**Hand-over after the visit: corded robotic pool cleaner**

The customer makes plastic pool fittings such as skimmers and filter housings. It wants its own cleaner for the private in-ground pools that its dealers already equip. It should scrub and vacuum floor, walls and waterline unattended. Plan for 20,000 a year.

**Use**
- Pools up to 15 x 6 m and 3 m deep, with chlorinated or salt water and full sun.
- Water flow at least 16 m³/h; travel at least 0.2 m/s.
- Room for 4 litres of leaves and sand. The owner sees from outside how full it is, and empties it from above without tools.
- The owner can clear a jammed pump without taking the machine apart.
- After dark, it must be visible from the poolside that it is running.

**Handling**
- At most 10 kg dry, without its cable.
- It is stored upright in a locker 550 wide, 500 deep and 570 mm high.
- It is lifted out by hand while full of water: 250 N. People will also haul it out by its cable: 250 N.

**Supply**
- The customer's poolside unit stays: 27 V, 6 A continuous, 20 A for 5 s. It stands 3.5 m back from the middle of a long side.
- The cleaner is rated 24 V, 145 W and IP68. The cable must float.

**Cost and making**
- Factory cost under €180, without supply unit and cable. Tooling is counted in, and they were firm on that.
- Their presses take one material at a time.
- Final assembly is by hand at benches, with ordinary hand tools. Dealers do the repairs with the same tools.

---

## What the pool asks for

- **Reach.** The farthest corner is √(7.5² + 9.5²) = 12.1 m from the supply in plan, and 3 m deep: 15.1 m. I take an 18 m cable.
- **Voltage.** With 2 x 1.5 mm² the loop is 36 m x 0.0175 / 1.5 = 0.42 Ω. At 5.2 A, 25 V arrive.
- **Depth.** 3 m of water is 0.03 MPa on anything kept dry.
- **Lifting.** 250 N at the grip is 125 N per handle leg. The same 250 N can come up the cable.
- **Climbing.** As a ceiling I take the full dry weight, 88 N, straight up a wall. Floats make the weight in water far smaller.

## Layout: the same in both directions

| Question | Taken | Weighed | Why it loses |
|---|---|---|---|
| Traction | two tracks, one gearmotor each | four wheels, one axle driven | the idle pair must be pushed up at the foot of a wall; driving all four takes more gearing |
| Debris | a basket at each end, pump between | one basket, pump beside it | 4 l at 288 x 113 mm needs 123 mm of length; the pump moves off centre and its jet presses one end harder on the wall |
| Dry parts | one box for three motors and board | each motor sealed alone | more housings, and wet cable joints between them |
| Brush | soft sleeve on a rigid core | both in one moulding | the presses take one material at a time |

The cost aim settles the symmetry. A half turn takes the front to the rear and the right to the left, so one tool each serves both side covers, lids, windows, baskets, handle legs and handle shells. It also settles the brush core: standard 63 x 2.5 PVC pipe, sawn, needs no mould.

## Tracks and brushes

The brushes are 112 mm across and stand on the floor. The track's lugs reach 45.2 mm from the wheel's axis, so they run 10.8 mm clear and bite at steps and at the foot of a wall.

The pulley has 35 teeth and the wheels 30, so 48 rpm becomes 56 rpm. That gives 0.33 m/s on the brush tips. If the fins fold until the tracks carry the cleaner, it moves at the belt's speed: 35 x 8 mm x 48 / 60 s = 0.22 m/s, a tenth of it for slip and spread between motors. Gearmotors of 40 rpm would draw about 0.15 A less each, but bring only 0.19 m/s, which is too slow.

Lifting 88 N takes 44 N a side. At 56 mm that is 2.5 N m at the wheels, or 2.9 N m at the pulley. The gearmotor is rated 3 N m.

At its 5 N m limit the track pulls 5 / 0.0446 = 112 N. The pulley carries seven teeth, about 16 N each. A snub roller leaves 8.8 mm above the pulley's teeth for 8.5 mm of belt and lug, which keeps the track from climbing out. The pulley's hub runs in the chassis and in the side cover, so this pull doesn't bend the motor shaft.

There is no tensioner. The track is moulded about 1% short.

## Moving the water

An upright propeller of 67 mm sits under the outlet. With a pitch of 40 mm at 2,800 rpm it would move 1.87 m/s x 0.00336 m² = 22.6 m³/h without slip. I allow a fifth for slip, which leaves 18 m³/h. The jet then pushes with 5 kg/s x 1.5 m/s = 7.5 N. That is nearly all that holds the cleaner on a wall, so foam floats must take up most of the weight in water. The handle's floats sit high and the gearmotors low, which turns the cleaner upright.

Water enters through two spring-loaded nozzles, set 8 to 18 mm above the floor, and passes a flap into each basket. A basket holds about 288 x 84 x 113 mm = 2.7 l. Its rim squeezes a 4 mm foam seal under the lid by a quarter to a third, depending on the latch's play.

## Keeping three motors dry

The box has 3 mm walls. Across its 80 mm height the water bends them to about 0.5 x 0.03 x (80/3)² = 11 MPa, against some 70 MPa at which glass-filled PP breaks. Creep and weld lines aren't in that sum; a long pressure test must cover them. A 3 mm cord in a 2.3 mm groove seals the lid under 16 screws. Each shaft passes two lip seals.

The pump draws 3.4 A and the gearmotors 0.85 A each; with the electronics that is 5.2 A, or 140 W at the supply. With every drive at its limit it is 8.9 A, which the supply gives for 5 s. A jammed pump with both tracks running draws 4.5 + 1.7 + 0.1 = 6.3 A, more than the 6 A continuous. The controller must therefore slow or stop the pump within 5 s, which isn't in the model yet. The controller allows a stalled gearmotor one second before it reverses.

## Lifting it out

Each handle leg stands 41 mm outboard of the middle of the wall that carries its pin: 125 N x 41 mm = 5.1 N m. The wall is therefore thickened from 2.6 to 4.4 mm round the pin. I estimate 30 MPa there, still to be tested. A squeezed rubber washer holds the handle where it is set. Two flaps in the floor let the water out.

The cable is clamped to two pillars on the box's lid, so its plug carries no pull. Each pillar screw takes 125 N. The cable sits 55 mm off the middle, so the two nearer of the box's four seat screws take 250 x 209 / 308 / 2 = 85 N each.

## Materials and processes

| Pieces | Material | Process and what it asks |
|---|---|---|
| Body, side covers, shoulders, top, lids, handle halves | ASA, for the sun | injection moulded; draft, even walls, slides for undercuts |
| Chassis, duct, nozzles | ABS | injection moulded |
| Motor box and lid, impeller, cable clamp | PP-GF30 | injection moulded |
| Wheels, pulleys, rollers, bushes, latches, handle pivots | acetal | injection moulded; they slide or flex |
| Brush discs and plugs, baskets, corner caps | PP | injection moulded |
| Tracks; brush sleeves | TPU; TPE | injection moulded; four jaws free the fins |
| Windows, light lens; hinge arms | PC; PBT-GF30 | injection moulded |
| Brush cores; grip | PVC pipe; ASA profile | extruded, sawn; key notches milled in the cores |
| Axles; drive hubs | 316 bar; stainless powder | turned; sintered |
| Floats; filters | closed-cell foam; microfibre | foamed in moulds; die cut |
| Gasket and drain flaps; intake flaps | EPDM; silicone | pressed in moulds |

The nozzle springs are coiled from 304 wire, the handle's friction washers are cut from EPDM sheet, and both circuit boards are FR4. Motors, lip seals, sockets, cable, magnet and screws are bought.

## Bench order and repairs

1. Fit seals, motors and board, and close the box.
2. Fit nozzles and floats to the chassis, then the body, the box and the baskets.
3. Plug in and clamp the cable.
4. Build strip, duct, blue light, lids, shoulders and handle as one top. Plug in its light, pass the cable up through it and screw it down from below.
5. Glue the magnet into the top cover, with one pole toward the light. Fit grille and top cover, pulleys, brush rollers, tracks, guide rollers and side covers. Corner caps hide the side covers' screws.

The lids open by a finger latch. The top cover is prised off at a notch; the grille then lifts out and the propeller is free. With the supply still on, it could start on the owner's fingers. So the light's current runs through a reed switch on the light's board, which a ferrite magnet of 30 x 10 x 10 mm in the top cover holds closed. When the cover comes off, that current ends, and the controller stops all drives until the supply is switched off and on again. A failed light stops the cleaner too.

The switch lies 36 mm from the magnet's middle. On the axis 0.38 T x 3 cm³ / (2π x 3.6³ cm³) = 3.9 mT would arrive there; less a quarter for the slant and the magnet's length, that is still about twice the 1.5 mT at which the switch closes. If its glue let go, the magnet would stay behind on the duct's flange and keep the switch closed with the cover off. So the bond is still to be tested in warm chlorinated and salt water before release; if it weakens, the magnet's frame needs a lip underneath.

## Check against the brief

| Target | Verdict |
|---|---|
| 550 x 500 x 570 mm | met: 490 x 454 x 514 with the handle up |
| 10 kg dry | met: 9.0 kg |
| 0.2 m/s | met on the brushes: 0.33; not shown where the tracks carry it: 0.22 less a tenth is 0.20, to be timed under water, with a faster gearmotor if it falls short |
| 4 l of debris | met: about 5.4 l |
| Level visible, emptied without tools | met: windows, finger latch |
| Jammed pump cleared by the owner | access met: top cover and grille lift off; the stop of the drives is open until the magnet's bond is proven |
| Visible after dark | to be tested at 3 m depth: blue light in the top |
| Pool of 15 x 6 x 3 m | met: 15.1 of 18 m |
| Supply; 24 V, 145 W | met running: 5.2 of 6 A, 140 of 145 W; 8.9 of 20 A at the limits; open for a jammed pump: 6.3 A until the controller cuts it |
| One material per mould; assembly and repair with hand tools | met |
| 16 m³/h | to be tested; 18 expected |
| Walls and waterline | to be tested; depends on the trim of the floats |
| IP68 at 3 m; floating cable | to be tested |
| 250 N at grip and at cable | to be tested |
| Chlorine, salt and sun | to be tested |
| €180 | open, not costed: pieces, bought parts, bench time and each mould's share must be added up before release |

Weak spots that I accept:
- The fins end 107 mm inside the cleaner's sides, so a strip beside a wall is left to later passes.
- The pump draws from the whole hull, so narrow seams between the covers and the play round the nozzles leak a little unfiltered water.
- The tracks have neither cords nor a tensioner; their stretch at full pull needs a test.
- The motor bridges would overheat in a lasting stall, so they depend on the one-second limit.

design.py (build123d, millimetres) builds the pieces and their assembly, and ends with product, the parts list, where each made piece names the folder of its shop programs. Its other words: bodies: what moves as one, the first standing still; joins: how the copies of a body hold; joints: a tree, each at 0 in the pose drawn; stops: copies that meet at the end of a range; couples: gears, screws, belts and cables; followers: pushed along until they touch; rolls: how it runs on the floor; springs: their two ends; cables: drawn only; order: each copy with the way it comes from, and how far; show: about six seconds of the product at work; along: threaded on before the wire is fixed; limbs: a latch, tab or flap that bends as part of its piece; yearly: how many are made in a year; spec: the ratings, loads, sizes and flows of such a product; drives: what moves each axis. Part 1 of 3:

FILE: design.py
"""Corded robotic pool cleaner with two tracks, four finned brushes and two filter baskets under windowed lids."""
import math
from functools import cache

from build123d import *

# x runs across, along the brushes; the robot travels along y. Sided pieces are built for +x, lid pieces for -y.

WALL = 2.6
SEAM = 0.4  # gap between neighbouring covers
DRAFT, RIB_DRAFT, PIN_DRAFT = 1.0, 0.6, 0.55
SHUT_OFF = 3.5  # the lean of an edge along which the halves of a mould shut on each other
ROOT_R = 0.6  # at the roots of ribs and bosses; walls meet in a radius of half their thickness
CUT, KEEP = Mode.SUBTRACT, Mode.INTERSECT
XY, YZ, XZ = Plane.XY, Plane.YZ, Plane.XZ
ON_BASE = (Align.CENTER, Align.CENTER, Align.MIN)

# Thread-forming screws: (thread, pilot hole, clearance hole, boss)
ST29, ST35, ST42 = (2.9, 2.3, 3.2, 6.2), (3.5, 2.8, 3.9, 7.4), (4.2, 3.35, 4.6, 8.8)

# Running gear
AXLE_Y, AXLE_Z, AXLE_D, AXLE_END, AXLE_TAP = 171, 56, 10, 233, 13
TRACK_X0, TRACK_X1, BELT, LUG_H, TOOTH_H = 183, 205, 3, 5.5, 3.2
PITCH, WHEEL_TEETH, PULLEY_TEETH, TRACK_TEETH = 8, 30, 35, 120  # pulley and inner teeth
WHEEL_R, PULLEY_R = (n * PITCH / math.tau for n in (WHEEL_TEETH, PULLEY_TEETH))
DRIVE_Z, PRELOAD = 68, 1.2  # the free track lies this far inside its way round the wheels, so it is stretched by 1%
ROLLER_D, ROLLER_X0, ROLLER_X1, STUD_D, STUD_END = 30, 182, 205, 12, 216  # guide rollers and their studs
CARRIER_R = ROLLER_D / 2 + TOOTH_H + BELT / 2
ROLLERS = SNUB, CARRIER = (66.1, 78), (-90, DRIVE_Z + PULLEY_R - CARRIER_R)  # (y, z): one nips the track against the pulley, one carries its level upper run
BRUSH_R, FINS, FIN_SLITS, SLIT_W, SLIT_ROOT = 56, 16, ((6, 39, 73, 107), (28, 62, 96, 126)), 3.2, 37
PLUG_X, CORE_X, SLEEVE_END, DISC_X, WHEEL_X, CAP_X, HUB_END = 1.5, 4, 140, 143, 178, 207, 213
DISC_R, NECK_NOTCHES, CAP_R, WHEEL_SCREWS_R, HUB_D = 54, 30, 44, 20, 19
CORE_D, CORE_WALL, KEY_W, KEY_H = 63, 2.5, 8, 9  # PVC pipe 63 x 2.5
BUSH_D, BUSH_L, BUSH_FLANGE = 14, 12, 1.4
PULLEY_X, PULLEY_HUB, PULLEY_ENDS = 179.5, 19, (152.5, 226)
HEX_X, HEX_END, HEX_AF, WEB = 152.5, 165, 12, 3  # the hub on the motor shaft, and the web that its screw clamps

# Chassis and intakes
CHASSIS_X, CHASSIS_Y, CHASSIS_Z, CHASSIS_WALL = 171, 112, 27, 3
FLOOR_Z = CHASSIS_Z + CHASSIS_WALL
BODY_SCREWS = [(x, s * 120) for x in (-130, 0, 130) for s in (-1, 1)]
POST_Y, POST_Z, POST_END = 119, 45, 204
INTAKE_AT, INTAKE_L, INTAKE_W, INTAKE_Z, INTAKE_TOP, INTAKE_LIFT = (-40, -94), 150, 20, 8, 116, 10
INTAKE_PLAY, EAR_X, EAR_Z, SPRING_SEAT, SPRING_D, SPRING_WIRE = 0.25, 86, 14.5, 42, 7.5, 0.7
DRAIN_AT, DRAIN_D = (112, -80), 42
COLLAR_H, COLLAR_RAMP = 5, 3  # the collar round each intake is open toward the wall, and its ends slope
FLOAT_PLAN = [(-90, -52, 4), (90, -52, 4), (90, -77, 4), (-90, -77, 4)]

# Sealed motor unit
BOX_X, BOX_Y, BOX_Z, BOX_TOP, BOX_WALL, BOX_FLANGE = 140.5, 36, 34, 114, 3, 4.2
BOX_LID_TOP = BOX_TOP + BOX_WALL
BOX_SCREWS = [(x, s * 44.5) for x in (-125, -75, -25, 25, 75, 125) for s in (-1, 1)] + [(s * 149, t * 18) for s in (-1, 1) for t in (-1, 1)]
BOX_SEATS = [(s * 154, t * 43) for s in (-1, 1) for t in (-1, 1)]
GASKET_CORD, GASKET_GROOVE, DESICCANT = 3, (3.9, 2.3), (40, 50, 10)
SHAFT_D, SHAFT_END, SHAFT_FLAT, SHAFT_TAP, PILOT_D = 8, 7.5, 3, 10, 14  # the flatted end is thinner than a seal's lip; the flat is measured from the axis
SEAL_D, SEAL_H, SEAL_SEAT, SEAL_LEAD, SEAL_ANGLE = 18, 5, 11.5, 1.2, 15  # two lip seals 8 x 18 x 5, DIN 3760, in a seat with a chamfer
RING_SEAT_D, RING_SEAT_H = 6.4, 0.78  # an O-ring 4 x 1 under the head of each motor screw
GEARMOTOR_X, GEARMOTOR_PCD, GEARMOTOR_SHAFT, MOTOR_PAD = 136.5, 35, 28.2, 140.5
PUMP_Z, PUMP_PCD, PUMP_SHAFT = 200, 44, 54
IMPELLER_Z, IMPELLER_D, IMPELLER_PITCH, BLADES, VANES = 240, 67, 40, 3, 16  # about 18 m3/h at 2800 rpm and 0.22 N m
SUPPLY_AT, LAMP_AT, SOCKET_H, SOCKET_TAIL, PLUG_H = (-74, 0), (-115, 0), 3.8, 16, 32
SUPPLY, LAMP = (14, 10, 2, 10), (12, 8, 1.5, 4)  # (panel thread, plug thread, O-ring's cord, cable): neither plug fits the other's socket
CABLE_X, CLAMP_Z, CLAMP_H, CLAMP_WALL, CLAMP_BOLTS, CLAMP_SCREWS = -55, 200, 18, 3, 20, 11.5  # the floating cable's anchorage
CLAMP_RIB = 1  # how deep the clamp's ribs press into the foamed jacket
BOARD_AT, BOARD_SIZE, BOARD_HOLES = (88, 0, 106), (88, 58, 1.6), [(s * 39.5, t * 24.5) for s in (-1, 1) for t in (-1, 1)]  # it hangs under the lid, parts down
BOARD_PLUGS = {"supply": (-38, 0), "pump": (-21, 22), "light": (-24, -23), "left motor": (22, 23), "right motor": (22, -23)}

# Body: plans are (half width, half length, side radius, end radius, corner radius)
SEAM_Z, BODY_Z, RIM_GAP = 160, 120, 0.05  # lids and shoulders bear on the body's rim, so that the pump doesn't draw through the seam
BODY_PLAN, BODY_LEAN = (201, 196.5, 950, 1400, 38), 15
SKIRT_PLAN, SKIRT_DRAFT = (215, 197, 490, 1400, 38), 1.5  # the lids' skirt stands upright and doesn't lean in
CROWN_Z, CROWN_ALONG, CROWN_ACROSS, CROWN_EDGE = 288, 255, 560, 11
TAB_Y, TAB_Z = 69, 202
SEAM_LINE = [(240, SEAM_Z), (166, SEAM_Z, 30), (112, 188, 120), (TAB_Y, TAB_Z)]  # (y, z) where blue meets white
TAB_LINE = [(48, 171, 6), (0, 178, 250)]
TUNNEL, TUNNEL_Y = [(179, 100), (260, 100), (260, 152), (181, 133, 5)], 120  # (x, z), room for the tracks
PILLAR_X, PILLAR_Y, PILLAR_TOP = 180, 77, 224  # a driver reaches them from below, past the rollers' studs
LATCH_X, LATCH_Y, LATCH_Z, NOTCH_Z, LATCH_TOP, LATCH_SCREWS = 54, -186, 137, 174, 192, [(-30, -178.5), (30, -178.5)]
HOOK_Y, HOOK_Z, HOOK_W, TONGUE_W, LATCH_ROOT, LATCH_PUSH = -176.5, 141.5, 46, 36, 182, 5.5  # the hook's tip, and where and how far the latch bends
HOOK, HOOK_POST = [(-3.25, -20), (0.25, -20), (0, 0.7), (-2, 2.2), (-3, 2.2)], 4.5  # (y, z) from the hook's tip, as is the tongue
TONGUE = [(-9, 6.35), (0.3, 6.2), (0.3, -0.35), (-1.7, -0.35), (-1.7, -1.2), (5, -5.5), (6.6, -5.5), (6.6, -4.4), (2.1, -1.4), (2.1, 8.05), (-9, 8.2)]

# Shoulders, top strip and outlet
PIVOT_Z, PIVOT_WALL, PIVOT_SEAT, SCOOP_Z = 241, 168, 167.6, 221
PIVOT_PAD, PIVOT_PAD_Y = 1.8, 20  # the pivot's wall is this much thicker inside, this far to each side of the bore
SCOOP = [(PIVOT_WALL, 42, 14), (204, 88, 10), (260, 104)]  # (x, y) round the handle's leg
HOUSING = [(46, 200), (46, 258), (8, 274, 40), (-54, 273, 28), (-86, 238), (-86, 200)]  # (y, z) of the raised housing on the right shoulder
STRIP_X, STRIP_Y, STRIP_LEDGE, LINK_AT, LINK_Z = 148, 56, 3, (156.5, 35), 246
TOP_COVER = [(68, 39, 5), (68, -39, 5), (-68, -39, 5), (-68, 39, 5)]
TOP_GATE_X = 50  # where the top cover is gated
TRIM, TRIM_H = [(0, -41.5), (69, -41.5, 1), (72, -38, 1), (141, -38, 1), (141, -53.5, 1), (0, -53.5)], 1.0
GATE_RELIEF = (8, 0.6)  # the strip is relieved this long and wide beside the gate stubs of trims and top cover
LINK_W = 14  # the strip's feet, which widen toward their roots
GRILLE_D, GRILLE_Z, GRILLE_KEY, DUCT_Z, DUCT_FLANGE = 71, 277, 2.4, 232, 264
COVER_FEET, COVER_HOOKS = ([(s * x, t * y) for s in (-1, 1) for t in (-1, 1)] for x, y in ((45, 29), (30, 34)))
SNAP_W, SNAP_T, SNAP_BARB = 12, 1.8, 0.8  # the top cover's barbs slope, so that about 100 N draws it off
COVER_MAGNET, MAGNET_AT, MAGNET_Z = (10, 30, 10), (60, 0), 271  # its poles face along x; it closes a reed switch on the light's board, without which no drive runs
DUCT_SCREWS = [(s * 77, t * 31) for s in (-1, 1) for t in (-1, 1)]
GROMMET_D, GROMMET_H, GROMMET_Z = 21, 3.8, 282
GROMMET_NECK = 19.5  # the floating cable's plugs pass through this hole
LIGHT_X, LIGHT_D, LIGHT_Z, LIGHT_EARS, LIGHT_BOARD_Z, LIGHT_BOARD_D = 97, 25, 253, 21, 266, 21
JACKET_END, LIGHT_PADS, LIGHT_CORE = 260, 3.6, 1.3  # where the light's lead is stripped in the resin, the pitch of its pads, its cores

# Lids and baskets
LID_Y, PANE, LEDGE = 102, 2.2, 4.4  # where the lid's rim meets the shoulder; the window's thickness, and the underside of its ledge
WINDOW = [(0, -57.8), (146, -57.8, 6), (196, -96, 5), (191, -124, 60), (170, -176, 26), (0, -188, 900)]
OPENING = [(0, -75), (147, -75, 8), (183, -103, 6), (161, -167, 20), (86, -172, 3), (66, -141, 20), (0, -143, 500)]
BADGE = [(0, -148, 500), (63, -146, 18), (88, -200), (0, -200)]
WINDOW_SCREWS = [(0, -68.5), *((s * x, y) for x, y in ((97, -68.5), (182, -127)) for s in (-1, 1))]
TAB_SLOTS = [0, 0.6, 0.6, 1.2, 1.2]  # the middle tab locates the window, and the others' cups are this much longer across
LID_SKIRT_Z = 226  # from here down the seam between lid and shoulder leans forward
LID_NOTCH = [(0, 150), (LATCH_X + 21 * math.tan(math.radians(SHUT_OFF)), 150), (LATCH_X, NOTCH_Z - 3, 4), (0, NOTCH_Z + 2, 300)]  # (x, z) over the latch
BADGE_SCREWS, TAB_DROP = [(-45, -156), (45, -156)], 11
HINGE_X, HINGE_Y, HINGE_Z, HINGE_PIN, ARM_T, ARM_W = 118, -23, 261, 4, 4.2, 9
ARM_R, SPOKE, FOOT_Y, FOOT_Z, FOOT_SCREWS, LID_SWING = 51, 290, -67.5, 248, 10, 90
DETENT = [(12, -37.4), (-3.9, -37.4), (-6.5, -34.8), (-7, -34.8), (-10.4, -37.4), (-10.4, -38.6), (12, -38.6)]  # (y, z) from the hinge
DETENT_ROOT, DETENT_BEND = (7.5, -38), 5  # where and how far the finger bends
BASKET_PLAN = [(148, -75.8, 6), (148, -168, 22), (-148, -168, 22), (-148, -75.8, 6)]  # at BASKET_TOP
BASKET_Z, BASKET_TOP, BASKET_DRAFT, BASKET_WALL, BASKET_GAP, TAPE = 127, 258, 1.5, 2, 7.1, 4
BASKET_RIBS, BASKET_RIB_Y, BASKET_GRIP = [(-75, 122), (0, 128), (75, 122)], -65, 60  # (x, height) of each rib
FLAP_PLUGS, FLAP_ROOT, FLAP_T, FLAP_LIFT = [(-60, -19), (0, -19), (60, -19)], -14, 1.5, 60  # from the intake's middle

# Handle: its own z starts at the pivot
HANDLE_LEAN, HANDLE_SWING = 5, 93  # each way from upright, until the legs lie on the shoulders
HANDLE_SIDE = [(17.5, -17.5, 17), (16.5, 183, 25), (55, 246, 16), (37, 270, 16), (0, 273, 200)]  # (y, z)
HANDLE_SEAM = [(219, -30), (218.5, 60, 600), (212, 130, 400), (203, 184, 40), (173, 246, 40), (172, 290)]  # (x, z)
HANDLE_INNER = [(207.5, -30), (207.5, 80, 300), (203.6, 122, 100), (188, 185, 46), (127, 188, 12), (102, 227, 8), (102, 290)]
HANDLE_OUTER, HANDLE_CROWN = [(232, -30), (232, 20), (230, 70), (225.5, 125), (215.5, 184), (198.5, 240), (183, 290)], 110
GRIP_Z, GRIP_D, GRIP_X, GRIP_PORTS, FLOAT_X = 250, 38, 102, 13.5, 178
HEAD_SCREWS, HEAD_SEAT, LEG_SCREW_Z, LEG_SEAT = [(-36, 245), (36, 245)], 131, 113, 210
PIN_D, JOURNAL_D, LEG_SEAT_X, FRICTION_D = 20, 14, 207, 27
PIVOT_SCREW_L, FRICTION_GAP = 70, 2.45  # the screw through the pin, and the room for the friction washer
KEEPER_X = PIVOT_WALL - WALL - PIVOT_PAD - FRICTION_GAP

# Side covers: outlines are (y, z)
COVER_X, COVER_CROWN, COVER_EDGE, COVER_WALL = 242.5, 230, 8, 2.8
COVER_SECTIONS = {
    168: [(0, 30), (210, 30, 27), (216, 107, 30), (160, 126, 150), (92, 160, 60), (0, 164, 600)],
    207: [(0, 31.5), (208.5, 31.5, 26.5), (214, 100, 28), (160, 117, 150), (92, 149, 90), (0, 153, 600)],
    246: [(0, 33.5), (206.5, 33.5, 26), (211.5, 91.5, 26), (160, 106, 150), (104, 114, 200), (0, 116, 600)]}
COVER_RIM = [(216, 270), (216, 195), (174, 163)]  # (x, y), clear of the wheels
RECESS_X, RECESS_Z = 210, 114.5
RECESS = [(RECESS_X, 80, 9), (250, 104)]  # (x, y)
COVER_ARCH = [(0, 173, 230), (84, 155, 8), (104, 128), (0, 128)]  # the band that closes the recess toward the body
COVER_WINDOW = [(0, 150, 160), (58, 136, 3), (79, 117, 1.5), (0, 117)]
SOCKET_FLOOR = 239  # the floors of the sockets for pulley and studs
COVER_SLOT = 1.2  # the snub roller's stud locates the cover; the sockets far from it are this much longer
COVER_GATE, GATE_POCKET, GATE_ROOM = (152, 74), 8, 0.7  # the stub of the cover's gate lies in a pocket of the corner cap
CAP_EDGE = [(160, 140), (123, 122, 8), (121, 101, 6), (127, 93, 4), (127, 76, 20), (123, 56, 3), (112, 53, 3), (107, 20), (240, 20), (240, 140)]
CAP_SLOTS, CAP_BACK, CAP_WALL = [(136, 72, -1), (193, 76, 1), (188, 47, 1)], 231, 2.2  # (y, z, the way its hook catches)


def both(half):
    """The whole of an outline that is symmetric about its first coordinate."""
    return list(half) + [(-p[0], *p[1:]) for p in reversed(half) if p[0]]


def outline(corners, grow=0.0):
    """A closed wire through corners (u, v) or (u, v, radius), moved outward by grow."""
    points = [Vector(*c[:2]) for c in corners]
    turn = math.copysign(1, sum(a.cross(b).Z for a, b in zip(points, points[1:] + points[:1])))
    ends = []
    for k, (p, c) in enumerate(zip(points, corners)):
        a, b = (p - points[k - 1]).normalized(), (points[(k + 1) % len(points)] - p).normalized()
        bend = math.atan2(a.cross(b).Z, a.dot(b))
        if abs(bend) < 1e-6:
            continue
        out = Vector(a.Y + b.Y, -a.X - b.X).normalized() * turn
        p, convex = p + out * (grow / math.cos(bend / 2)), math.copysign(1, bend * turn)
        r = max(c[2] + convex * grow, 0.4) if len(c) > 2 else 0
        reach = r * math.tan(abs(bend) / 2)
        ends.append((p - a * reach, p - out * (convex * r * (1 / math.cos(bend / 2) - 1)), p + b * reach, r, b))
    edges = []
    for (start, middle, end, r, way), following in zip(ends, ends[1:] + ends[:1]):
        assert (following[0] - end).dot(way) > 0, f"the radii overlap at {middle}"
        if r:
            edges.append(Edge.make_three_point_arc(start, middle, end))
        edges.append(Edge.make_line(end, following[0]))
    return Wire(edges)


def prism(plane, corners, start, end, grow=0.0, draft=0.0):
    """An outline drawn out along the plane's normal; it narrows from start to end by the draft."""
    first = plane.offset(start) * outline(corners, grow)
    if not draft:
        return Solid.extrude(Face(first), plane.z_dir * (end - start))
    return Solid.make_loft([first, plane.offset(end) * outline(corners, grow - abs(end - start) * slope(draft))], ruled=True)


def slope(degrees):
    return math.tan(math.radians(degrees))


def plan(sizes, z, inset=0.0):
    """Two side arcs, two end arcs and four round corners at height z."""
    a, b, side, end, corner = (v - inset for v in sizes)
    p, q = Vector(a - side, 0), Vector(0, b - end)
    gap = (q - p).length
    along = ((side - corner) ** 2 - (end - corner) ** 2 + gap**2) / (2 * gap)
    way = (q - p) / gap
    centre = p + way * along + Vector(-way.Y, way.X) * math.sqrt((side - corner) ** 2 - along**2)
    u, v = (centre - p).normalized(), (centre - q).normalized()
    at = lambda way, i, j: Vector(i * (centre.X + corner * way.X), j * (centre.Y + corner * way.Y), z)
    m, arc = (u + v).normalized(), Edge.make_three_point_arc
    return Wire([e for s in (1, -1) for e in (
        arc(at(u, s, -s), (s * a, 0, z), at(u, s, s)), arc(at(u, s, s), at(m, s, s), at(v, s, s)),
        arc(at(v, s, s), (0, s * b, z), at(v, -s, s)), arc(at(v, -s, s), at(m, -s, s), at(u, -s, s)))])


def cone(plane, at, start, end, d, draft=0.0):
    """A pin, boss or hole along the plane's normal, d across at its start; it narrows toward its end by the draft."""
    seat = Plane(plane.from_local_coords((*at, start)), x_dir=plane.x_dir, z_dir=plane.z_dir * math.copysign(1, end - start))
    length = abs(end - start)
    return Solid.make_cone(d / 2, d / 2 - length * slope(draft), length, seat) if draft else Solid.make_cylinder(d / 2, length, seat)


def lead_in(plane, at, mouth, depth, d, angle=30):
    """The chamfer at the mouth of a bore d across; its depth is measured along the plane's normal."""
    return cone(plane, at, mouth, mouth + 2 * depth, d + 2 * abs(depth) * slope(angle), angle)


def oblong(length, width, radius=0.0, at=(0, 0)):
    """The corners of a rectangle."""
    return [(at[0] + i * length / 2, at[1] + j * width / 2, *[radius][:bool(radius)]) for i, j in ((1, 1), (-1, 1), (-1, -1), (1, -1))]


def slot(plane, at, start, end, d, longer, draft=0.0):
    """A hole or boss as from cone, drawn out along the plane's first axis."""
    return prism(plane, oblong(d + longer, d, d / 2 - 0.2, at), start, end, draft=draft) if longer else cone(plane, at, start, end, d, draft)


def creases(shape, where, hollow=True):
    """The sharp inside corners of a shape, or else its sharp outside edges, whose middles pass the test where."""
    meeting, found = {}, []
    for face in shape.faces():
        for edge in face.edges():
            meeting.setdefault(edge, []).append(face)
    for edge, faces in meeting.items():
        middle = edge.position_at(0.5)
        if len(faces) == 2 and where(middle):
            a, b = (face.normal_at(middle) for face in faces)
            if a.get_angle(b) > 30 and shape.is_inside(middle + (a - b).normalized() * 0.05) == hollow:
                found.append(edge)
    return found


def level(z):
    """A test for creases: those at this height."""
    return lambda point: abs(point.Z - z) < 0.01


def near(plane, places, reach):
    """A test for creases: those within reach of one of these places, seen along the plane's normal."""
    return lambda point: any(math.dist(tuple(plane.to_local_coords(point))[:2], at) < reach for at in places)


def polar(radius, degrees):
    return radius * math.cos(math.radians(degrees)), radius * math.sin(math.radians(degrees))


def opposed(at):
    return [at, (-at[0], -at[1])]


def around(shape, count, start=0.0):
    return [shape.rotate(Axis.Z, start + k * 360 / count) for k in range(count)]


def crown_z(x, y):
    """Height of the crown's outside."""
    radius = CROWN_ACROSS - CROWN_ALONG + math.sqrt(CROWN_ALONG**2 - y**2)
    return CROWN_Z - CROWN_ACROSS + math.sqrt(radius**2 - x**2)


def tab_seat(at):
    return round(crown_z(*at) - TAB_DROP, 1)


def boss(at, seat, screw):
    """A boss that hangs from the crown down to its seat, to be trimmed by the dome."""
    return cone(XY, at, seat, crown_z(*at) + 6, screw[3], -RIB_DRAFT)


def pilot(at, seat, screw, skin=2.2):
    return cone(XY, at, seat, crown_z(*at) - skin, screw[1], PIN_DRAFT)


@cache
def dome(inset=0.0, under=None):
    """The crown and its skirt, of which lids, shoulders and top strip are parts; under: the crown's own inset."""
    axis = Axis((0, 0, CROWN_Z - CROWN_ACROSS), (0, 1, 0))
    centre, radius = CROWN_Z - CROWN_ALONG, CROWN_ALONG - (under or inset)
    y, z = polar(radius, 30)
    with BuildPart() as shape:
        with BuildSketch(YZ):
            with BuildLine():
                Bezier((-y, centre + z), (0, centre + 2 * radius), (y, centre + z), weights=(1, 0.5, 1))  # an arc of 120 degrees
                Polyline((y, centre + z), (y, 80), (-y, 80), (-y, centre + z))
            make_face()
        add(revolve(axis=axis, revolution_arc=60, mode=Mode.PRIVATE).rotate(axis, -30))
        add(Solid.make_loft([plan(SKIRT_PLAN, z, inset + (z - SEAM_Z) * slope(SKIRT_DRAFT)) for z in (150 - inset, 300)], ruled=True), mode=KEEP)
        fillet(shape.faces().sort_by(Axis.Z)[-1].edges(), CROWN_EDGE - inset)
    return shape.part.solid()


@cache
def flare(inset=0.0):
    """The body under the seam."""
    with BuildPart() as shape:
        add(Solid.make_loft([plan(BODY_PLAN, z, inset + (SEAM_Z - z) * slope(BODY_LEAN)) for z in (BODY_Z + inset, PILLAR_TOP + 2 + inset)], ruled=True))
        fillet(shape.faces().sort_by(Axis.Z)[0].edges(), 6 - inset)
    return shape.part.solid()


@cache
def tub(inset=0.0):
    """The body with a tunnel over each track."""
    return flare(inset).cut(*around(prism(XZ, TUNNEL, -TUNNEL_Y - inset, TUNNEL_Y + inset, inset), 2))


def tub_room():
    """The inside of the body, with round corners at the tunnels."""
    tunnel = prism(XZ, TUNNEL, -TUNNEL_Y - WALL, TUNNEL_Y + WALL, WALL)
    tunnel = tunnel.fillet(WALL, tunnel.faces().filter_by(Axis.Y).edges())
    with BuildPart() as room:
        add(flare(WALL))
        add(around(tunnel, 2), mode=CUT)
        fillet(creases(room.part, lambda point: point.Z < SEAM_Z, hollow=False), WALL / 2)
    return room.part


def latch_notch(grow=0.0):
    """The notch for the latch in each end of the body."""
    half = LATCH_X + 0.3
    return prism(XZ, both([(0, LATCH_Z), (half, LATCH_Z, 3), (half + 100 * slope(DRAFT), LATCH_Z + 100), (0, LATCH_Z + 100)]), -250, 250, grow)


def above_seam(grow=0.0, tab=True):
    """All that lies above the line between the blue and the white covers."""
    return prism(YZ, both([(0, 400), (240, 400), *SEAM_LINE, *TAB_LINE * tab]), -300, 300, grow)


def toothed(teeth, radius, radii=((), ())):
    """The corners of a wheel for the track's inner teeth, with a gap on +x; radii: at the teeth's tips and roots."""
    tip, corners = radius - BELT / 2 - 0.05, []
    for k in range(teeth):
        for r, half in ((tip, -2.6), (tip - TOOTH_H - 0.4, -1.6), (tip - TOOTH_H - 0.4, 1.6), (tip, 2.6)):
            corners.append((*polar(r, k * 360 / teeth + math.degrees(half / r)), *radii[r < tip]))
    return corners


def at_hook(corners):
    return [(HOOK_Y + y, HOOK_Z + z) for y, z in corners]


def hook_windows():
    """The two windows under the front hook's bar, which look out through the latch's notch."""
    width = (TONGUE_W - HOOK_POST) / 2 + 0.6
    return [prism(XZ, oblong(width, 3.4, at=(s * (HOOK_POST + width) / 2, HOOK_Z - 1.7)), -HOOK_Y - 1, 230, draft=-RIB_DRAFT) for s in (-1, 1)]


def make_body():
    with BuildPart() as body:
        add(tub())
        add(tub_room(), mode=CUT)
        add(above_seam(RIM_GAP), mode=CUT)
        add(latch_notch(), mode=CUT)
        # Hollow pillars carry the shoulders, and with them the handle
        pillars = [(s * PILLAR_X, t * PILLAR_Y) for s in (-1, 1) for t in (-1, 1)]
        add([cone(XY, at, PILLAR_TOP, BODY_Z - 5, 15, -DRAFT) & tub(WALL / 2) for at in pillars])
        fillet(creases(body.part, near(XY, pillars, 12)), 1)
        add([cone(XY, at, PILLAR_TOP - WALL, BODY_Z - 5, 10.2, -DRAFT) for at in pillars], mode=CUT)
        fillet(creases(body.part, level(PILLAR_TOP - WALL)), ROOT_R)
        add([cone(XY, at, PILLAR_TOP - 5, PILLAR_TOP + 1, ST42[2]) for at in pillars], mode=CUT)
        # Ribs that guide the baskets
        add([prism(XY, oblong(2.2, 40, at=(s * 146.8, t * 122)), BODY_Z + 1, BODY_Z + 11, draft=DRAFT) for s in (-1, 1) for t in (-1, 1)])
        # Hooks for the latches
        hook = prism(YZ, at_hook(HOOK), -HOOK_W, HOOK_W) & prism(XY, oblong(HOOK_W, 20, at=(0, HOOK_Y)), BODY_Z, HOOK_Z + 5, draft=DRAFT)
        add(around(hook.cut(*hook_windows()), 2))
        fillet(creases(body.part, lambda point: level(BODY_Z + WALL)(point) and (abs(point.X) < 1 or HOOK_W < abs(point.X) < CHASSIS_X - 10)), ROOT_R)
        with BuildSketch(XY.offset(BODY_Z - 1)):
            RectangleRounded(2 * (CHASSIS_X - CHASSIS_WALL), 102, 6)
            with Locations(*opposed(INTAKE_AT)):
                RectangleRounded(INTAKE_L + 7, INTAKE_W + 7, 6)
            with Locations(*BODY_SCREWS):
                Circle(ST42[2] / 2)
        extrude(amount=WALL + 2, mode=CUT)
    return body.part


def scoop(grow=0.0):
    """The recess in which the handle's leg swings."""
    def ring(z):
        wall, flank = (z - PIVOT_Z) * slope(DRAFT), (z - SCOOP_Z) * slope(18)
        half = [(x - wall * (x == PIVOT_WALL), y + flank, *r) for x, y, *r in SCOOP]
        return XY.offset(z) * outline(half + [(x, -y, *r) for x, y, *r in reversed(half)], grow)
    recess = Solid.make_loft([ring(SCOOP_Z - grow), ring(300)], ruled=True)
    return recess.fillet(WALL / 2 + grow, recess.faces().sort_by(Axis.Z)[0].edges().sort_by(Axis.X)[:-1])


def raised_housing(inset=0.0):
    flanks = prism(XY, [(150, 56), (186, 85), (186, -85), (150, -56)], 235, 290, -inset, 8)
    return prism(YZ, HOUSING, 140, 190, -inset) & flanks


@cache
def shoulder_form(inset, housing):
    """The dome beside the handle, with the tab that follows the body's lean."""
    top = inset + (TAB_Z - SEAM_Z) * slope(SKIRT_DRAFT)
    with BuildPart() as shape:
        add(dome(inset))
        add(prism(XY, [(140, -120), (240, -120), (240, 120), (140, 120)], 165, 300), mode=KEEP)
        add(prism(YZ, both([(0, 100), (TAB_Y, 100), (TAB_Y, TAB_Z)]), 130, 250), mode=CUT)
        tab = Solid.make_loft([plan(SKIRT_PLAN, z, top + (TAB_Z - z) * slope(BODY_LEAN)) for z in (165, TAB_Z)], ruled=True)
        add(tab & prism(YZ, both([(0, 100), (TAB_Y, 100), (TAB_Y, TAB_Z + 5)]), 140, 250))
        if housing:
            add(raised_housing(inset))
        add(scoop(inset), mode=CUT)
    return shape.part


def shoulder_room(housing):
    """The inside of a shoulder, with round corners along the recess and under the housing's top."""
    with BuildPart() as room:
        add(shoulder_form(WALL, False))
        fillet(creases(room.part, lambda point: point.Z > TAB_Z and point.X > STRIP_X and abs(point.Y) < LID_Y, hollow=False), WALL / 2)
        if housing:
            hump = raised_housing(WALL) - scoop(WALL)
            add(hump.fillet(0.8, creases(hump, lambda point: point.Z > HOUSING[1][1], hollow=False)))
    return room.part


def behind_lid(grow=0.0):
    """What lies behind the leaning rear edges of the front lid's skirt."""
    return prism(YZ, [(-LID_Y - (LID_SKIRT_Z - z) * slope(SHUT_OFF), z) for z in (130, 250)] + [(0, 250), (0, 130)], WINDOW[2][0] + 0.5, 260, grow)


def lid_room(grow=0.0):
    """What the front lid takes out of the dome."""
    room = prism(XY, both([*WINDOW[:2], (WINDOW[2][0] + 0.5, WINDOW[2][1]), (195.5, -LID_Y), (240, -LID_Y), (240, -240), (0, -240)]), 140, 310, grow)
    edge = behind_lid(-grow) & prism(XY, oblong(600, 20, at=(0, -LID_Y - 9 + grow)), 130, LID_SKIRT_Z + 10)
    return room.cut(edge, edge.mirror(YZ))


def pivot_pad():
    """Thickens the wall that carries the handle's overhung pin, from the recess's floor up to the crown; its edges taper into the wall."""
    inner, foot, taper = PIVOT_WALL - WALL - PIVOT_PAD, SCOOP_Z, 3 * (PIVOT_PAD + WALL / 2)
    section = [(PIVOT_WALL - WALL / 2, s * (PIVOT_PAD_Y + taper)) for s in (-1, 1)] + [(inner, s * PIVOT_PAD_Y) for s in (1, -1)]
    return prism(XY, section, foot, CROWN_Z, (foot - PIVOT_Z) * slope(DRAFT), -DRAFT)


def shoulder(housing):
    screws = [screw for s in (-1, 1) for screw in (((LINK_AT[0], s * LINK_AT[1]), LINK_Z + WALL, ST35), ((PILLAR_X, s * PILLAR_Y), PILLAR_TOP, ST42))]
    with BuildPart() as shell:
        add(shoulder_form(0, housing))
        add(shoulder_room(housing), mode=CUT)
        add(above_seam(), mode=KEEP)
        add(around(lid_room(SEAM), 2), mode=CUT)
        add(prism(XY, oblong(2 * (STRIP_X + SEAM), 300), 140, 310), mode=CUT)
        # Bosses for the top strip and the body, and the pivot's pad
        inside = [cone(XY, at, seat, 280, screw[3], -RIB_DRAFT) for at, seat, screw in screws] + [pivot_pad()]
        add([part & shoulder_form(WALL / 2, housing) for part in inside])
        add([cone(XY, at, seat, seat + 18, screw[1], PIN_DRAFT) & shoulder_form(WALL, housing) for at, seat, screw in screws], mode=CUT)
        add(cone(YZ, (0, PIVOT_Z), PIVOT_SEAT, PIVOT_WALL + 2, PIN_D + 2, -10), mode=CUT)
        add(cone(YZ, (0, PIVOT_Z), KEEPER_X, PIVOT_SEAT + 1, JOURNAL_D + 0.3), mode=CUT)
    return shell.part


def make_left_shoulder():
    return shoulder(housing=False)


def make_right_shoulder():
    return shoulder(housing=True)


def link_places():
    return [(s * LINK_AT[0], t * LINK_AT[1]) for s in (-1, 1) for t in (-1, 1)]


def hinge_places():
    return [(s * HINGE_X, t * HINGE_Y) for s in (-1, 1) for t in (-1, 1)]


def link_flanks(y):
    """The sides of the strip's feet at y, as (y, z)."""
    return [(y + u, z) for u, z in both([(LINK_W / 2 + rise * slope(SHUT_OFF), LINK_Z + rise) for rise in (-1, 50)])]


def make_top_strip():
    light = [(LIGHT_X, s * LIGHT_EARS) for s in (-1, 1)]
    with BuildPart() as strip:
        add(dome())
        add(prism(XY, oblong(2 * STRIP_X, 2 * STRIP_Y, 1.5), 200, 300), mode=KEEP)
        add(dome(WALL), mode=CUT)
        # A ledge runs under each window's edge and closes the gap
        add([(band & dome(PANE + 0.2)) - dome(LEDGE) for band in around(prism(XY, oblong(2 * STRIP_X - 6, 2 * STRIP_LEDGE, at=(0, STRIP_Y)), 200, 300), 2)])
        relief, cover_relief = (prism(XY, oblong(GATE_RELIEF[0], 2 * GATE_RELIEF[1], 0.4, at), 270, 300) for at in (TRIM[-1], (TOP_GATE_X, TOP_COVER[0][1])))
        add([groove - dome(TRIM_H + 0.1) for groove in around(prism(XY, both(TRIM), 200, 300, 0.15) + relief, 2)], mode=CUT)
        # Hinge forks, lid stops, bosses and the feet under the shoulders
        inside = [boss(at, DUCT_FLANGE + WALL, ST35) for at in DUCT_SCREWS] + [boss(at, LIGHT_Z + WALL, ST35) for at in light]
        for x, y in hinge_places():
            inside += [prism(XY, oblong(3, 11, at=(x + s * (ARM_T / 2 + 2.1), y)), HINGE_Z - 5.5, 285, draft=-RIB_DRAFT) for s in (-1, 1)]
        spoke = Plane((0, HINGE_Y, HINGE_Z), z_dir=(0, *polar(1, SPOKE - LID_SWING - 90))).offset(ARM_W / 2)  # where the open lid's arms lie
        inside += [copy for s in (-1, 1) for copy in around(prism(XY, oblong(10, 2, at=(s * HINGE_X, -50)), 250, 285, draft=-RIB_DRAFT).split(spoke), 2)]
        add(Compound(inside) & dome(WALL / 2))
        foot = [(STRIP_X - 2.2, LINK_Z), (LINK_AT[0] + 5.5, LINK_Z), (LINK_AT[0] + 5.5, LINK_Z + WALL), (STRIP_X + 0.25, LINK_Z + WALL), (STRIP_X - 0.05, 264.5), (STRIP_X - 2.6, 264.5)]
        add([copy for s in (-1, 1) for copy in around(prism(XZ, foot, -STRIP_Y, STRIP_Y) & prism(YZ, link_flanks(s * LINK_AT[1]), 140, 170), 2)])
        add([cone(XY, at, LINK_Z - 1, LINK_Z + 5, ST35[2]) for at in link_places()], mode=CUT)
        add([pilot(at, DUCT_FLANGE + WALL, ST35) for at in DUCT_SCREWS] + [pilot(at, LIGHT_Z + WALL, ST35) for at in light], mode=CUT)
        add([cone(YZ, (y, HINGE_Z), x - 8, x + 8, HINGE_PIN - 0.05) for x, y in hinge_places()], mode=CUT)
        add([prism(XY, TOP_COVER, 270, 300, SEAM / 4) + cover_relief, cone(XY, (LIGHT_X, 0), 265, 300, LIGHT_D + 0.8)], mode=CUT)
    return strip.part


def make_trim():
    with BuildPart() as trim:
        add(dome())
        add(prism(XY, both(TRIM), 200, 300), mode=KEEP)
        add(dome(TRIM_H), mode=CUT)
    return trim.part


def make_top_cover():
    """Snaps into the duct's flange from above, and is prised off to lift the grille and clear the impeller."""
    cable, feet = (CABLE_X, 0), DUCT_FLANGE + WALL
    arm = [(-SNAP_T / 2, -4), (0, -4), (SNAP_T / 2 + SNAP_BARB, -1.1), (SNAP_T / 2 + SNAP_BARB, -0.6), (SNAP_T / 2, 0), (SNAP_T / 2, 14),
           (SNAP_T / 2 + SNAP_BARB + 0.2, 14.2), (SNAP_T / 2 + SNAP_BARB + 0.3, 22), (-SNAP_T / 2 - 0.3, 22)]  # (y, z) from the flange's underside
    with BuildPart() as cover:
        add(dome())
        add(prism(XY, TOP_COVER, 200, 300, -SEAM / 4), mode=KEEP)
        add(dome(WALL), mode=CUT)
        # Feet and snap arms
        inside = [boss(at, feet, ST35) - cone(XY, at, feet, 295, 4.6, PIN_DRAFT) for at in COVER_FEET]
        for x, y in COVER_HOOKS:
            flanks = prism(XY, oblong(SNAP_W, 10, at=(x, y)), DUCT_FLANGE - 4, 295, draft=-RIB_DRAFT)
            inside.append(flanks & prism(YZ, [(y + u * math.copysign(1, y), DUCT_FLANGE + v) for u, v in arm], x - SNAP_W, x + SNAP_W))
        inside += [cone(XY, (0, 0), GRILLE_Z + 2, 295, GRILLE_D + 5, -DRAFT), cone(XY, cable, GROMMET_Z - WALL, 295, GROMMET_D + 3.4, -DRAFT)]
        magnet = oblong(*COVER_MAGNET[:2], at=MAGNET_AT)  # a frame holds it
        inside.append(prism(XY, magnet, MAGNET_Z + 2, 295, 1.5, -RIB_DRAFT) - prism(XY, magnet, MAGNET_Z + 1, 296, 0.15, RIB_DRAFT))
        add(Compound(inside) & dome(WALL / 2))
        add([cone(XY, (0, 0), GRILLE_Z, 295, GRILLE_D + 0.6, DRAFT), cone(XY, cable, GROMMET_Z, 295, GROMMET_D + 0.4, -DRAFT)], mode=CUT)
        add(cone(XY, cable, 270, 295, GROMMET_NECK), mode=CUT)
        add(prism(XY, oblong(7, GRILLE_KEY + 0.3, at=(GRILLE_D / 2 + 1.5, 0)), GRILLE_Z + 1, GRILLE_Z + 4.8, draft=DRAFT), mode=CUT)  # for the grille's key
        add(prism(XY, oblong(10, 3, 0.8, (-45, TOP_COVER[0][1])), 275, 295), mode=CUT)  # a notch to prise it at
    return cover.part


def make_grille():
    r = GRILLE_D / 2
    with BuildPart() as grille:
        with BuildSketch(XZ):
            with BuildLine():
                Polyline((r - 2.3, 8.4), (r - 2.1, 0), (r + 3, 0), (r + 3, 2), (r, 2), (r - 0.3, 10.8))
                RadiusArc((r - 0.3, 10.8), (4, 13.6), -223)
                Polyline((4, 13.6), (0, 13.6), (0, 10.9), (4, 10.9))
                RadiusArc((4, 10.9), (r - 2.3, 8.4), 222)
            make_face()
        revolve(axis=Axis.Z)
        with BuildSketch(XY.offset(4)):
            for outer, inner in ((32.6, 24.3), (22.5, 14.8), (13, 6)):
                Circle(outer)
                Circle(inner, mode=CUT)
            with PolarLocations(0, 4):
                Rectangle(GRILLE_D, 2, rotation=22.5, mode=CUT)
                Rectangle(GRILLE_D, 2, rotation=67.5, mode=CUT)
        extrude(amount=12, mode=CUT)
        # A key, and ribs under the spokes
        add(prism(XY, oblong(3.6, GRILLE_KEY, at=(r + 1, 0)), 1.5, 4.5, draft=DRAFT))
        add([rib & turned((0, 0), (r - 1, 0), (r - 1, 9.8), (0, 12.4)) for rib in spokes(8, 4.5, r - 1.5, 13, 3.5, 22.5)])
        add(turned((3.5, 11.6), (3.7, 3), (5.3, 3), (5.5, 11.6)))
    return grille.part


def make_duct():
    top, flange = GRILLE_Z - DUCT_Z, DUCT_FLANGE - DUCT_Z
    with BuildPart() as duct:
        with BuildSketch(XY.offset(flange)):
            RectangleRounded(134, 84, 12)
            with Locations((0, -31), (0, 31)):
                RectangleRounded(166, 13, 5)
            with Locations(*DUCT_SCREWS):
                Circle(ST35[2] / 2, mode=CUT)
            with Locations(*((x, y - math.copysign(0.6, y)) for x, y in COVER_HOOKS)):
                Rectangle(SNAP_W + 0.6, SNAP_T + 1.25, mode=CUT)
            with Locations((CABLE_X - 10, 0)):
                SlotCenterToCenter(20, GROMMET_D, mode=CUT)
            Circle(36, mode=CUT)
        extrude(amount=WALL)
        with BuildSketch(XZ):
            Polygon((35.9, 0), (37, 0), (37.6, flange), (37.6, flange + WALL), (37.3, top), (33.8, top), (34.5, 4), align=None)
        revolve(axis=Axis.Z)
        fillet(creases(duct.part, lambda point: math.hypot(point.X, point.Y) < GRILLE_D / 2 + 3), WALL / 2)
        # Four lugs centre the grille
        lug = turned((36, flange), (41.2, flange), (41, top + 1.8), (39.3, top + 1.8), (38.7, top), (36, top))
        add([rib & lug for rib in spokes(4, 35, 43, flange + 1, top + 3, 22.5, 2)])
    return duct.part


def light_face():
    """The lens's face, which slopes with the crown."""
    return Plane((0, 0, crown_z(LIGHT_X, 0) - LIGHT_Z + 0.8), x_dir=(1, 0, -LIGHT_X / CROWN_ACROSS), z_dir=(LIGHT_X / CROWN_ACROSS, 0, 1))


def make_light_lens():
    slant = light_face()
    with BuildPart() as lens:
        add(cone(XY, (0, 0), 0, 35, LIGHT_D + 1, DRAFT))
        split(bisect_by=slant, keep=Keep.BOTTOM)
        fillet(lens.faces().sort_by(Axis.Z)[-1].edges(), 1)
        with BuildSketch():
            SlotCenterToCenter(2 * LIGHT_EARS, 10, rotation=90)
            with Locations((0, -LIGHT_EARS), (0, LIGHT_EARS)):
                Circle(ST35[2] / 2, mode=CUT)
        extrude(amount=WALL)
        seat = LIGHT_BOARD_Z - LIGHT_Z + 1.6
        add(cone(XY, (0, 0), 0, seat, LIGHT_BOARD_D + 0.7, DRAFT), mode=CUT)
        add(cone(XY, (0, 0), seat, 35, LIGHT_BOARD_D - 1, DRAFT).split(slant.offset(-2), Keep.BOTTOM), mode=CUT)
        fillet(creases(lens.part, lambda point: point.Z > seat + 1), 1)
    return lens.part


def arm_screws():
    return [(s * HINGE_X + t * FOOT_SCREWS, FOOT_Y) for s in (-1, 1) for t in (-1, 1)]


def rebate():
    """The window's seat with its round inside corner, and what runs out past the edges at which the window meets the fixed covers."""
    back, ledge = 0.3 - LID_Y, dome(PANE + 0.2)
    seat = prism(XY, both([(0, back), (WINDOW[2][0] - 1, back), *WINDOW[3:]]), SEAM_Z, 310, SEAM) - ledge
    seat = seat.fillet(SEAM, creases(seat, lambda point: point.Y < -LID_Y - 1 and point.Z < 230, hollow=False))
    return [prism(XY, both([(0, -30), (240, -30), (240, back), (0, back)]), 140, 310, SEAM) - ledge, seat]


def rim_lip(y, way, reach, depth):
    """A lip that follows the crown across, beside the basket's rim, and leads it in; way: the side on which the lip stands."""
    axis, z = Axis((0, 0, CROWN_Z - CROWN_ACROSS), (0, 1, 0)), crown_z(0, y)
    section = [(0, -3.5), (0.1, 3 - depth), (0.9, -depth), (1.8, -depth), (2.1, -3.5)]
    return Solid.revolve(Face(YZ * outline([(y + way * u, z + v) for u, v in section])), 2 * reach, axis).rotate(axis, -reach)


def lid_tabs():
    """Each tab of window and badge."""
    return [*zip(WINDOW_SCREWS, TAB_SLOTS), *((at, 0) for at in BADGE_SCREWS)]


def make_lid():
    with BuildPart() as lid:
        add(dome())
        add(lid_room(), mode=KEEP)
        add(above_seam(), mode=KEEP)
        add(prism(XY, oblong(500, 40, at=(0, -41)), 140, 310), mode=CUT)
        add(rebate(), mode=CUT)
        add(dome(WALL, LEDGE), mode=CUT)
        add(prism(XY, both(OPENING), 140, 310), mode=CUT)
        add(prism(XZ, both(LID_NOTCH), 190, 220), mode=CUT)
        # Two lips hold the basket's long walls against the suction, so that its rim stays on the seal
        add([lip & dome(WALL / 2, LEDGE - 1) for lip in (rim_lip(OPENING[0][1] + 0.05, 1, 13, 11.5), rim_lip(BASKET_PLAN[1][1] - 0.5, -1, 8, 13.5))])
        fillet(creases(lid.part, near(XY, [(0, OPENING[0][1] + 4), (0, BASKET_PLAN[1][1])], 3)), ROOT_R)
        # Cups for the window's and badge's tabs, bosses for the hinge arms and the latch
        inside = [slot(XY, at, tab_seat(at) - 2, tab_seat(at) + 20, 10.4, longer, -DRAFT) for at, longer in lid_tabs()]
        inside += [boss(at, FOOT_Z, ST35) for at in arm_screws()] + [boss(at, LATCH_TOP, ST35) for at in LATCH_SCREWS]
        add(Compound(inside) & dome(LEDGE - 1))
        fillet(creases(lid.part, near(XY, WINDOW_SCREWS[3:] + BADGE_SCREWS, 7)) + creases(lid.part, near(XY, LATCH_SCREWS + arm_screws(), 4.5)), ROOT_R)
        # Walls close the finger recess against the latch, so that the pump doesn't draw through it
        walls = [prism(XY, oblong(2 * LATCH_X + 2, 1.6, at=(0, LATCH_Y - 1.2)), NOTCH_Z + 3, 215, draft=-RIB_DRAFT)]
        walls += [prism(XY, oblong(1.5, 12, at=(s * (LATCH_X + 1.4), LATCH_Y - 6.4)), NOTCH_Z - 8, 215, draft=-RIB_DRAFT) for s in (-1, 1)]
        add([wall & dome(WALL / 2, LEDGE - 1) for wall in walls])
        add([slot(XY, at, tab_seat(at), tab_seat(at) + 20, ST29[3] + 0.6, longer, -DRAFT) for at, longer in lid_tabs()], mode=CUT)
        add([slot(XY, at, tab_seat(at) - 3, tab_seat(at) + 1, ST29[2], longer) for at, longer in lid_tabs()], mode=CUT)
        add([pilot(at, FOOT_Z, ST35, 4.4) for at in arm_screws()] + [pilot(at, LATCH_TOP, ST35, 6.6) for at in LATCH_SCREWS], mode=CUT)
    return lid.part


def pane(plan_solid, screws):
    """A piece of the crown that lies on the lid's ledge, with the tabs that hold it."""
    with BuildPart() as shape:
        add(dome())
        add(plan_solid, mode=KEEP)
        add(dome(PANE), mode=CUT)
        add(Compound([boss(at, tab_seat(at), ST29) for at in screws]) & dome(WALL / 2))
        add([pilot(at, tab_seat(at), ST29, 2.7) for at in screws], mode=CUT)
    return shape.part


def make_window():
    with BuildPart() as window:
        add(pane(prism(XY, both(WINDOW), 150, 300) - prism(XY, both(BADGE), 140, 310, SEAM), WINDOW_SCREWS))
        # A lip, level with the lid's ledge, carries the basket's seal across the opening
        lip = prism(XY, BASKET_PLAN, 190, 300, -0.6) - prism(XY, BASKET_PLAN, 180, 310, -2.5)
        add((lip & prism(XY, both(OPENING), 180, 310, -0.4) & dome(WALL / 2)) - dome(LEDGE))
    return window.part


def make_basket_seal():
    """Foam tape under lid and window, which the basket's rim squeezes by 32%, and by 25% once the latch's play is taken up."""
    with BuildPart() as tape:
        add(prism(XY, BASKET_PLAN, 180, 300, 0.3) - prism(XY, BASKET_PLAN, 170, 310, 0.3 - TAPE))
        add(dome(LEDGE), mode=KEEP)
        add(dome(LEDGE + TAPE), mode=CUT)
    return tape.part


def make_badge():
    with BuildPart() as badge:
        add(pane(prism(XY, both(WINDOW), 150, 300) & prism(XY, both(BADGE), 140, 310), BADGE_SCREWS))
    return badge.part


def make_hinge_arm():
    """A gooseneck about the hinge pin, which lets the lid rise clear of the top strip; its finger clicks over the strip's ledge and holds the lid open."""
    foot_y, foot_z, middle = FOOT_Y - HINGE_Y, FOOT_Z - HINGE_Z, ARM_R - ARM_W / 2
    with BuildPart() as arm:
        with BuildSketch(YZ):
            Circle(ARM_R)
            Circle(ARM_R - ARM_W, mode=CUT)
            Polygon((-2 * ARM_R, foot_z - 1), (-2 * ARM_R, -2 * ARM_R), polar(2 * ARM_R, SPOKE), polar(middle / 2, SPOKE), (0, foot_z - 1), align=None, mode=KEEP)
            with Locations(polar(middle / 2, SPOKE)):
                SlotCenterToCenter(middle, ARM_W, rotation=SPOKE)
            Polygon(*DETENT, align=None)
            Circle(HINGE_PIN / 2 + 0.12, mode=CUT)
        extrude(amount=ARM_T / 2, both=True)
        foot = prism(XZ, both([(0, foot_z), (16, foot_z), (16, foot_z - WALL + 0.08), (0, foot_z - WALL - 0.1)]), -foot_y - 6, -foot_y + 6)
        add(foot & prism(XY, both([(0, foot_y + 5.1), (FOOT_SCREWS + 5, foot_y + 4.9, 4.5), (FOOT_SCREWS + 5, foot_y - 4.9, 4.5), (0, foot_y - 5.1)]), foot_z + 1, foot_z - 4))
        add([cone(XY, (s * FOOT_SCREWS, foot_y), foot_z, foot_z - 4, ST35[2]) for s in (-1, 1)], mode=CUT)
    return arm.part


def tongue_gap():
    return prism(XZ, oblong(HOOK_POST + 1.5, 30, at=(0, HOOK_Z)), -LATCH_Y, 160, draft=-DRAFT)

def make_latch():
    """A springy finger plate under the lid: its barb lies under the body's hook until the plate is pushed in."""
    t, x, low, high = 1.6, LATCH_X - 0.4, LATCH_Z + SEAM, NOTCH_Z - 5.5
    front = [(-x, low, 3), (x, low, 3), (x, high), (-x, high)]
    with BuildPart() as latch:
        add(prism(XZ, front, -LATCH_Y - t, 200, draft=DRAFT))
        add(prism(XZ, [*front[:2], (x, high + 9), (-x, high + 9)], -LATCH_Y, 201, -t, -DRAFT), mode=CUT)
        add(prism(YZ, [(-180, 130), (-187, 130), (-195, SEAM_Z), (-195, 180), (-180, 180)], -60, 60), mode=KEEP)
        with BuildSketch(XZ.offset(-LATCH_Y)):
            Polygon(*both([(0, low + 0.5), (x - 4, low + 0.5), (x - 0.6, low + 4), (x - 0.6, high - 1), (x - 0.6, NOTCH_Z + 6), (38, LATCH_TOP - 1), (0, LATCH_TOP - 1)]), align=None)
        extrude(amount=-t)
        add(prism(YZ, at_hook(TONGUE), -TONGUE_W / 2, TONGUE_W / 2) - tongue_gap())  # a tongue for each of the hook's windows
        add(prism(YZ, [(LATCH_Y, LATCH_TOP), (-173.5, LATCH_TOP), (-173.5, LATCH_TOP - 1.73), (LATCH_Y, LATCH_TOP - 1.87)], -38, 38))
        fillet(creases(latch.part, lambda point: abs(point.Y - LATCH_Y) < 0.01 and point.Z < high), t / 2)
        fillet(ShapeList(creases(latch.part, lambda point: abs(point.Y - LATCH_Y - t) < 0.01)).filter_by(Axis.X), t / 2)
        add([cone(XY, at, LATCH_TOP - 5, LATCH_TOP + 1, ST35[2]) for at in LATCH_SCREWS], mode=CUT)
    return latch.part


@cache
def cover_skin(inset=0.0):
    """The crowned outside of a side cover, from its face to the chassis."""
    with BuildPart() as shape:
        add(Solid.make_loft([YZ.offset(x - inset / 3) * outline(both(half), -inset) for x, half in COVER_SECTIONS.items()]))
        add(cone(XZ, (COVER_X - COVER_CROWN, 74), -250, 250, 2 * (COVER_CROWN - inset)).rotate(Axis((COVER_X - COVER_CROWN, 0, 74), (0, 1, 0)), 180), mode=KEEP)
        fillet(shape.faces().sort_by(Axis.X)[-1].edges(), COVER_EDGE - inset)
    return shape.part.solid()


@cache
def cover_form(inset=0.0):
    """A side cover with the recess over the track and the arch behind it."""
    with BuildPart() as recess:
        add(prism(XY, RECESS + [(x, -y, *r) for x, y, *r in reversed(RECESS)], 100, 200, inset))
        split(bisect_by=Plane((RECESS_X, 0, RECESS_Z + 0.8 - inset), z_dir=(slope(2), 0, 1)))
        fillet(recess.faces().sort_by(Axis.Z)[0].edges().sort_by(Axis.X)[:-1], 4 + inset)
    with BuildPart() as shape:
        add(cover_skin(inset))
        add(prism(YZ, both(COVER_ARCH), 190, RECESS_X + 3 - inset, 2 - inset, 5))
        add(recess.part, mode=CUT)
    return shape.part


def cover_room(grow=0.0):
    """What a side cover may take up beside the wheels and the body."""
    rim = [(260, 270), *COVER_RIM, *((x, -y) for x, y in reversed(COVER_RIM)), (260, -270)]
    return (prism(XY, rim, -30, 240, grow) - prism(XZ, [(100, -40), (216, -40), (216, 96), (100, 103)], -280, 280, -grow)) - flare(grow - 0.6)


def cover_face(z, inset=0.0):
    """How far out the side cover's face stands at height z."""
    return COVER_X - COVER_CROWN + math.sqrt((COVER_CROWN - inset) ** 2 - (z - 74) ** 2)


def make_side_cover():
    axles, posts = [(s * AXLE_Y, AXLE_Z) for s in (-1, 1)], [(s * POST_Y, POST_Z) for s in (-1, 1)]
    post_slots, stud_slots = list(zip(posts, (COVER_SLOT, 0))), list(zip(ROLLERS, (0, COVER_SLOT)))
    with BuildPart() as room:
        add(cover_form(COVER_WALL))
        fillet(creases(room.part, lambda point: point.X > RECESS_X - COVER_WALL - 0.1, hollow=False), COVER_WALL / 2)
    with BuildPart() as cover:
        add(cover_form())
        add(room.part, mode=CUT)
        add(cover_room(), mode=KEEP)
        add(prism(YZ, both(COVER_WINDOW), RECESS_X - 5, RECESS_X + 5, draft=-DRAFT), mode=CUT)
        # Sockets for the axles, the pulley and the rollers' studs, screw wells and ribs
        inside = [cone(YZ, at, HUB_END + BUSH_FLANGE + 0.8, 245, 15.4, -DRAFT) for at in axles] + [slot(YZ, at, POST_END - 3, 245, 13.4, longer, -RIB_DRAFT) for at, longer in post_slots]
        inside.append(cone(YZ, (0, DRIVE_Z), 214, 245, PULLEY_HUB + 4.4, -RIB_DRAFT))
        inside += [slot(YZ, at, ROLLER_X1, 245, STUD_D + 4, longer, -RIB_DRAFT) for at, longer in stud_slots]
        add(Compound(inside) & cover_form(COVER_WALL / 2))
        fillet(creases(cover.part, near(YZ, [*axles, *posts, (0, DRIVE_Z), *ROLLERS], 13)), ROOT_R)
        add(Compound([prism(YZ, oblong(1.4, 79, at=(y, 73.5)), 224, 245, draft=-RIB_DRAFT) for y in (-40, 40, SNUB[0], CARRIER[0])]) & cover_form(COVER_WALL / 2))
        add([cone(YZ, at, AXLE_END, 210, AXLE_D + 0.1, -PIN_DRAFT) for at in axles] + [cone(YZ, (0, DRIVE_Z), SOCKET_FLOOR, 210, PULLEY_HUB - 0.3, -PIN_DRAFT)], mode=CUT)
        add([slot(YZ, at, ROLLER_X1, SOCKET_FLOOR, STUD_D + 0.4, longer, PIN_DRAFT) for at, longer in stud_slots], mode=CUT)
        fillet(creases(cover.part, lambda point: abs(point.X - SOCKET_FLOOR) < 0.001), COVER_WALL / 2)
        add([slot(YZ, at, ROLLER_X1, ROLLER_X1 + 1.2, STUD_D + 1.1, longer, 30) for at, longer in stud_slots], mode=CUT)
        add([cone(YZ, at, AXLE_END + 3, 250, 10.6, -DRAFT) for at in axles] + [cone(YZ, at, POST_END + 3, 250, 9.2, -RIB_DRAFT) for at in posts], mode=CUT)
        add([slot(YZ, at, POST_END, POST_END - 4, ST42[3] + 0.4, longer, -5) for at, longer in post_slots], mode=CUT)
        add([cone(YZ, at, 200, 250, 5.4) for at in axles] + [slot(YZ, at, 200, 250, ST42[2], longer) for at, longer in post_slots], mode=CUT)
        # The corner caps hook round the bar between each two slots
        for y, z, way in CAP_SLOTS:
            add([prism(YZ, oblong(w, 10.6, at=(s * (y - way * shift), z)), 232, 250) for shift, w in ((3.7, 3.2), (-1.6, 3.6)) for s in (-1, 1)], mode=CUT)
    return cover.part


def cap_catch(z):
    return min(cover_face(z + dz, COVER_WALL) for dz in (-4, 4)) - 0.1


def cap_slot(y, z):
    """The opening over a hook's barb."""
    return prism(YZ, oblong(4.4, 10, at=(y, z)), cap_catch(z), 290, draft=-DRAFT)


def corner_cap():
    with BuildPart() as cap:
        add(cover_skin(-CAP_WALL))
        add(prism(YZ, CAP_EDGE, CAP_BACK, 260), mode=KEEP)
        add(cover_skin(-0.15), mode=CUT)
        for y, z, way in CAP_SLOTS:
            root, catch = cover_face(z) + 1.2, cap_catch(z)
            hook = [(root, 1.55), (catch - 0.6, 1.55), (catch - 3, 2.45), (catch - 3, 3.15), (root, 3.4)]
            add(prism(XY, [(x, y - way * v) for x, v in hook], z - 4, z + 4))
            add(cap_slot(y, z), mode=CUT)
    return cap.part


def make_corner_cap():
    with BuildPart() as cap:
        add(corner_cap())
        add(cone(YZ, COVER_GATE, COVER_X + GATE_ROOM, COVER_X - 0.5, GATE_POCKET, -65), mode=CUT)
    return cap.part


def make_mirrored_cap():
    with BuildPart() as cap:
        add(corner_cap())
        mirror(about=XZ, mode=Mode.REPLACE)
    return cap.part


def outside_of(line, grow=0.0):
    """All of the handle that lies further out than a line of (x, z)."""
    return prism(XZ, [*line, (300, line[-1][1]), (300, line[0][1])], -80, 80, grow)


@cache
def leg_form(inset=0.0):
    """The blue inner half of a leg with the float chamber at its head."""
    with BuildPart() as shape:
        add(prism(YZ, both(HANDLE_SIDE), 230 + inset, 90, 0.4 - inset, 0.7))
        add(outside_of(HANDLE_INNER, -inset), mode=KEEP)
        inner = [face for face in shape.faces() if abs(face.normal_at().Y) < 1e-6 and face.center().X < 220 and face.normal_at().X < -0.03]
        rim = [edge for face in inner for edge in face.edges()]
        fillet([edge for edge in rim if sum(edge.is_same(other) for other in rim) == 1], 4.5 - inset)
    return shape.part.solid()


@cache
def shell_form(inset=0.0):
    """The white outer half of a leg, crowned across."""
    with BuildPart() as shape:
        add(prism(YZ, both(HANDLE_SIDE), 160 - inset, 240, 0.7 - inset, 0.7))
        add(Solid.make_loft([XY.offset(z) * Wire([
            Edge.make_three_point_arc(*((x - inset - HANDLE_CROWN + u, v) for u, v in (polar(HANDLE_CROWN, a) for a in (-35, 0, 35)))),
            *Wire.make_polygon([(x - inset - HANDLE_CROWN + u, v) for u, v in (polar(HANDLE_CROWN, 35), (0, 70), (0, -70), polar(HANDLE_CROWN, -35))], close=False).edges()])
            for x, z in HANDLE_OUTER]), mode=KEEP)
        fillet(shape.faces().sort_by(Axis.X).sort_by(SortBy.AREA).filter_by(lambda face: face.normal_at().X > 0.8)[-1].edges(), 5 - inset)
    return shape.part.solid()
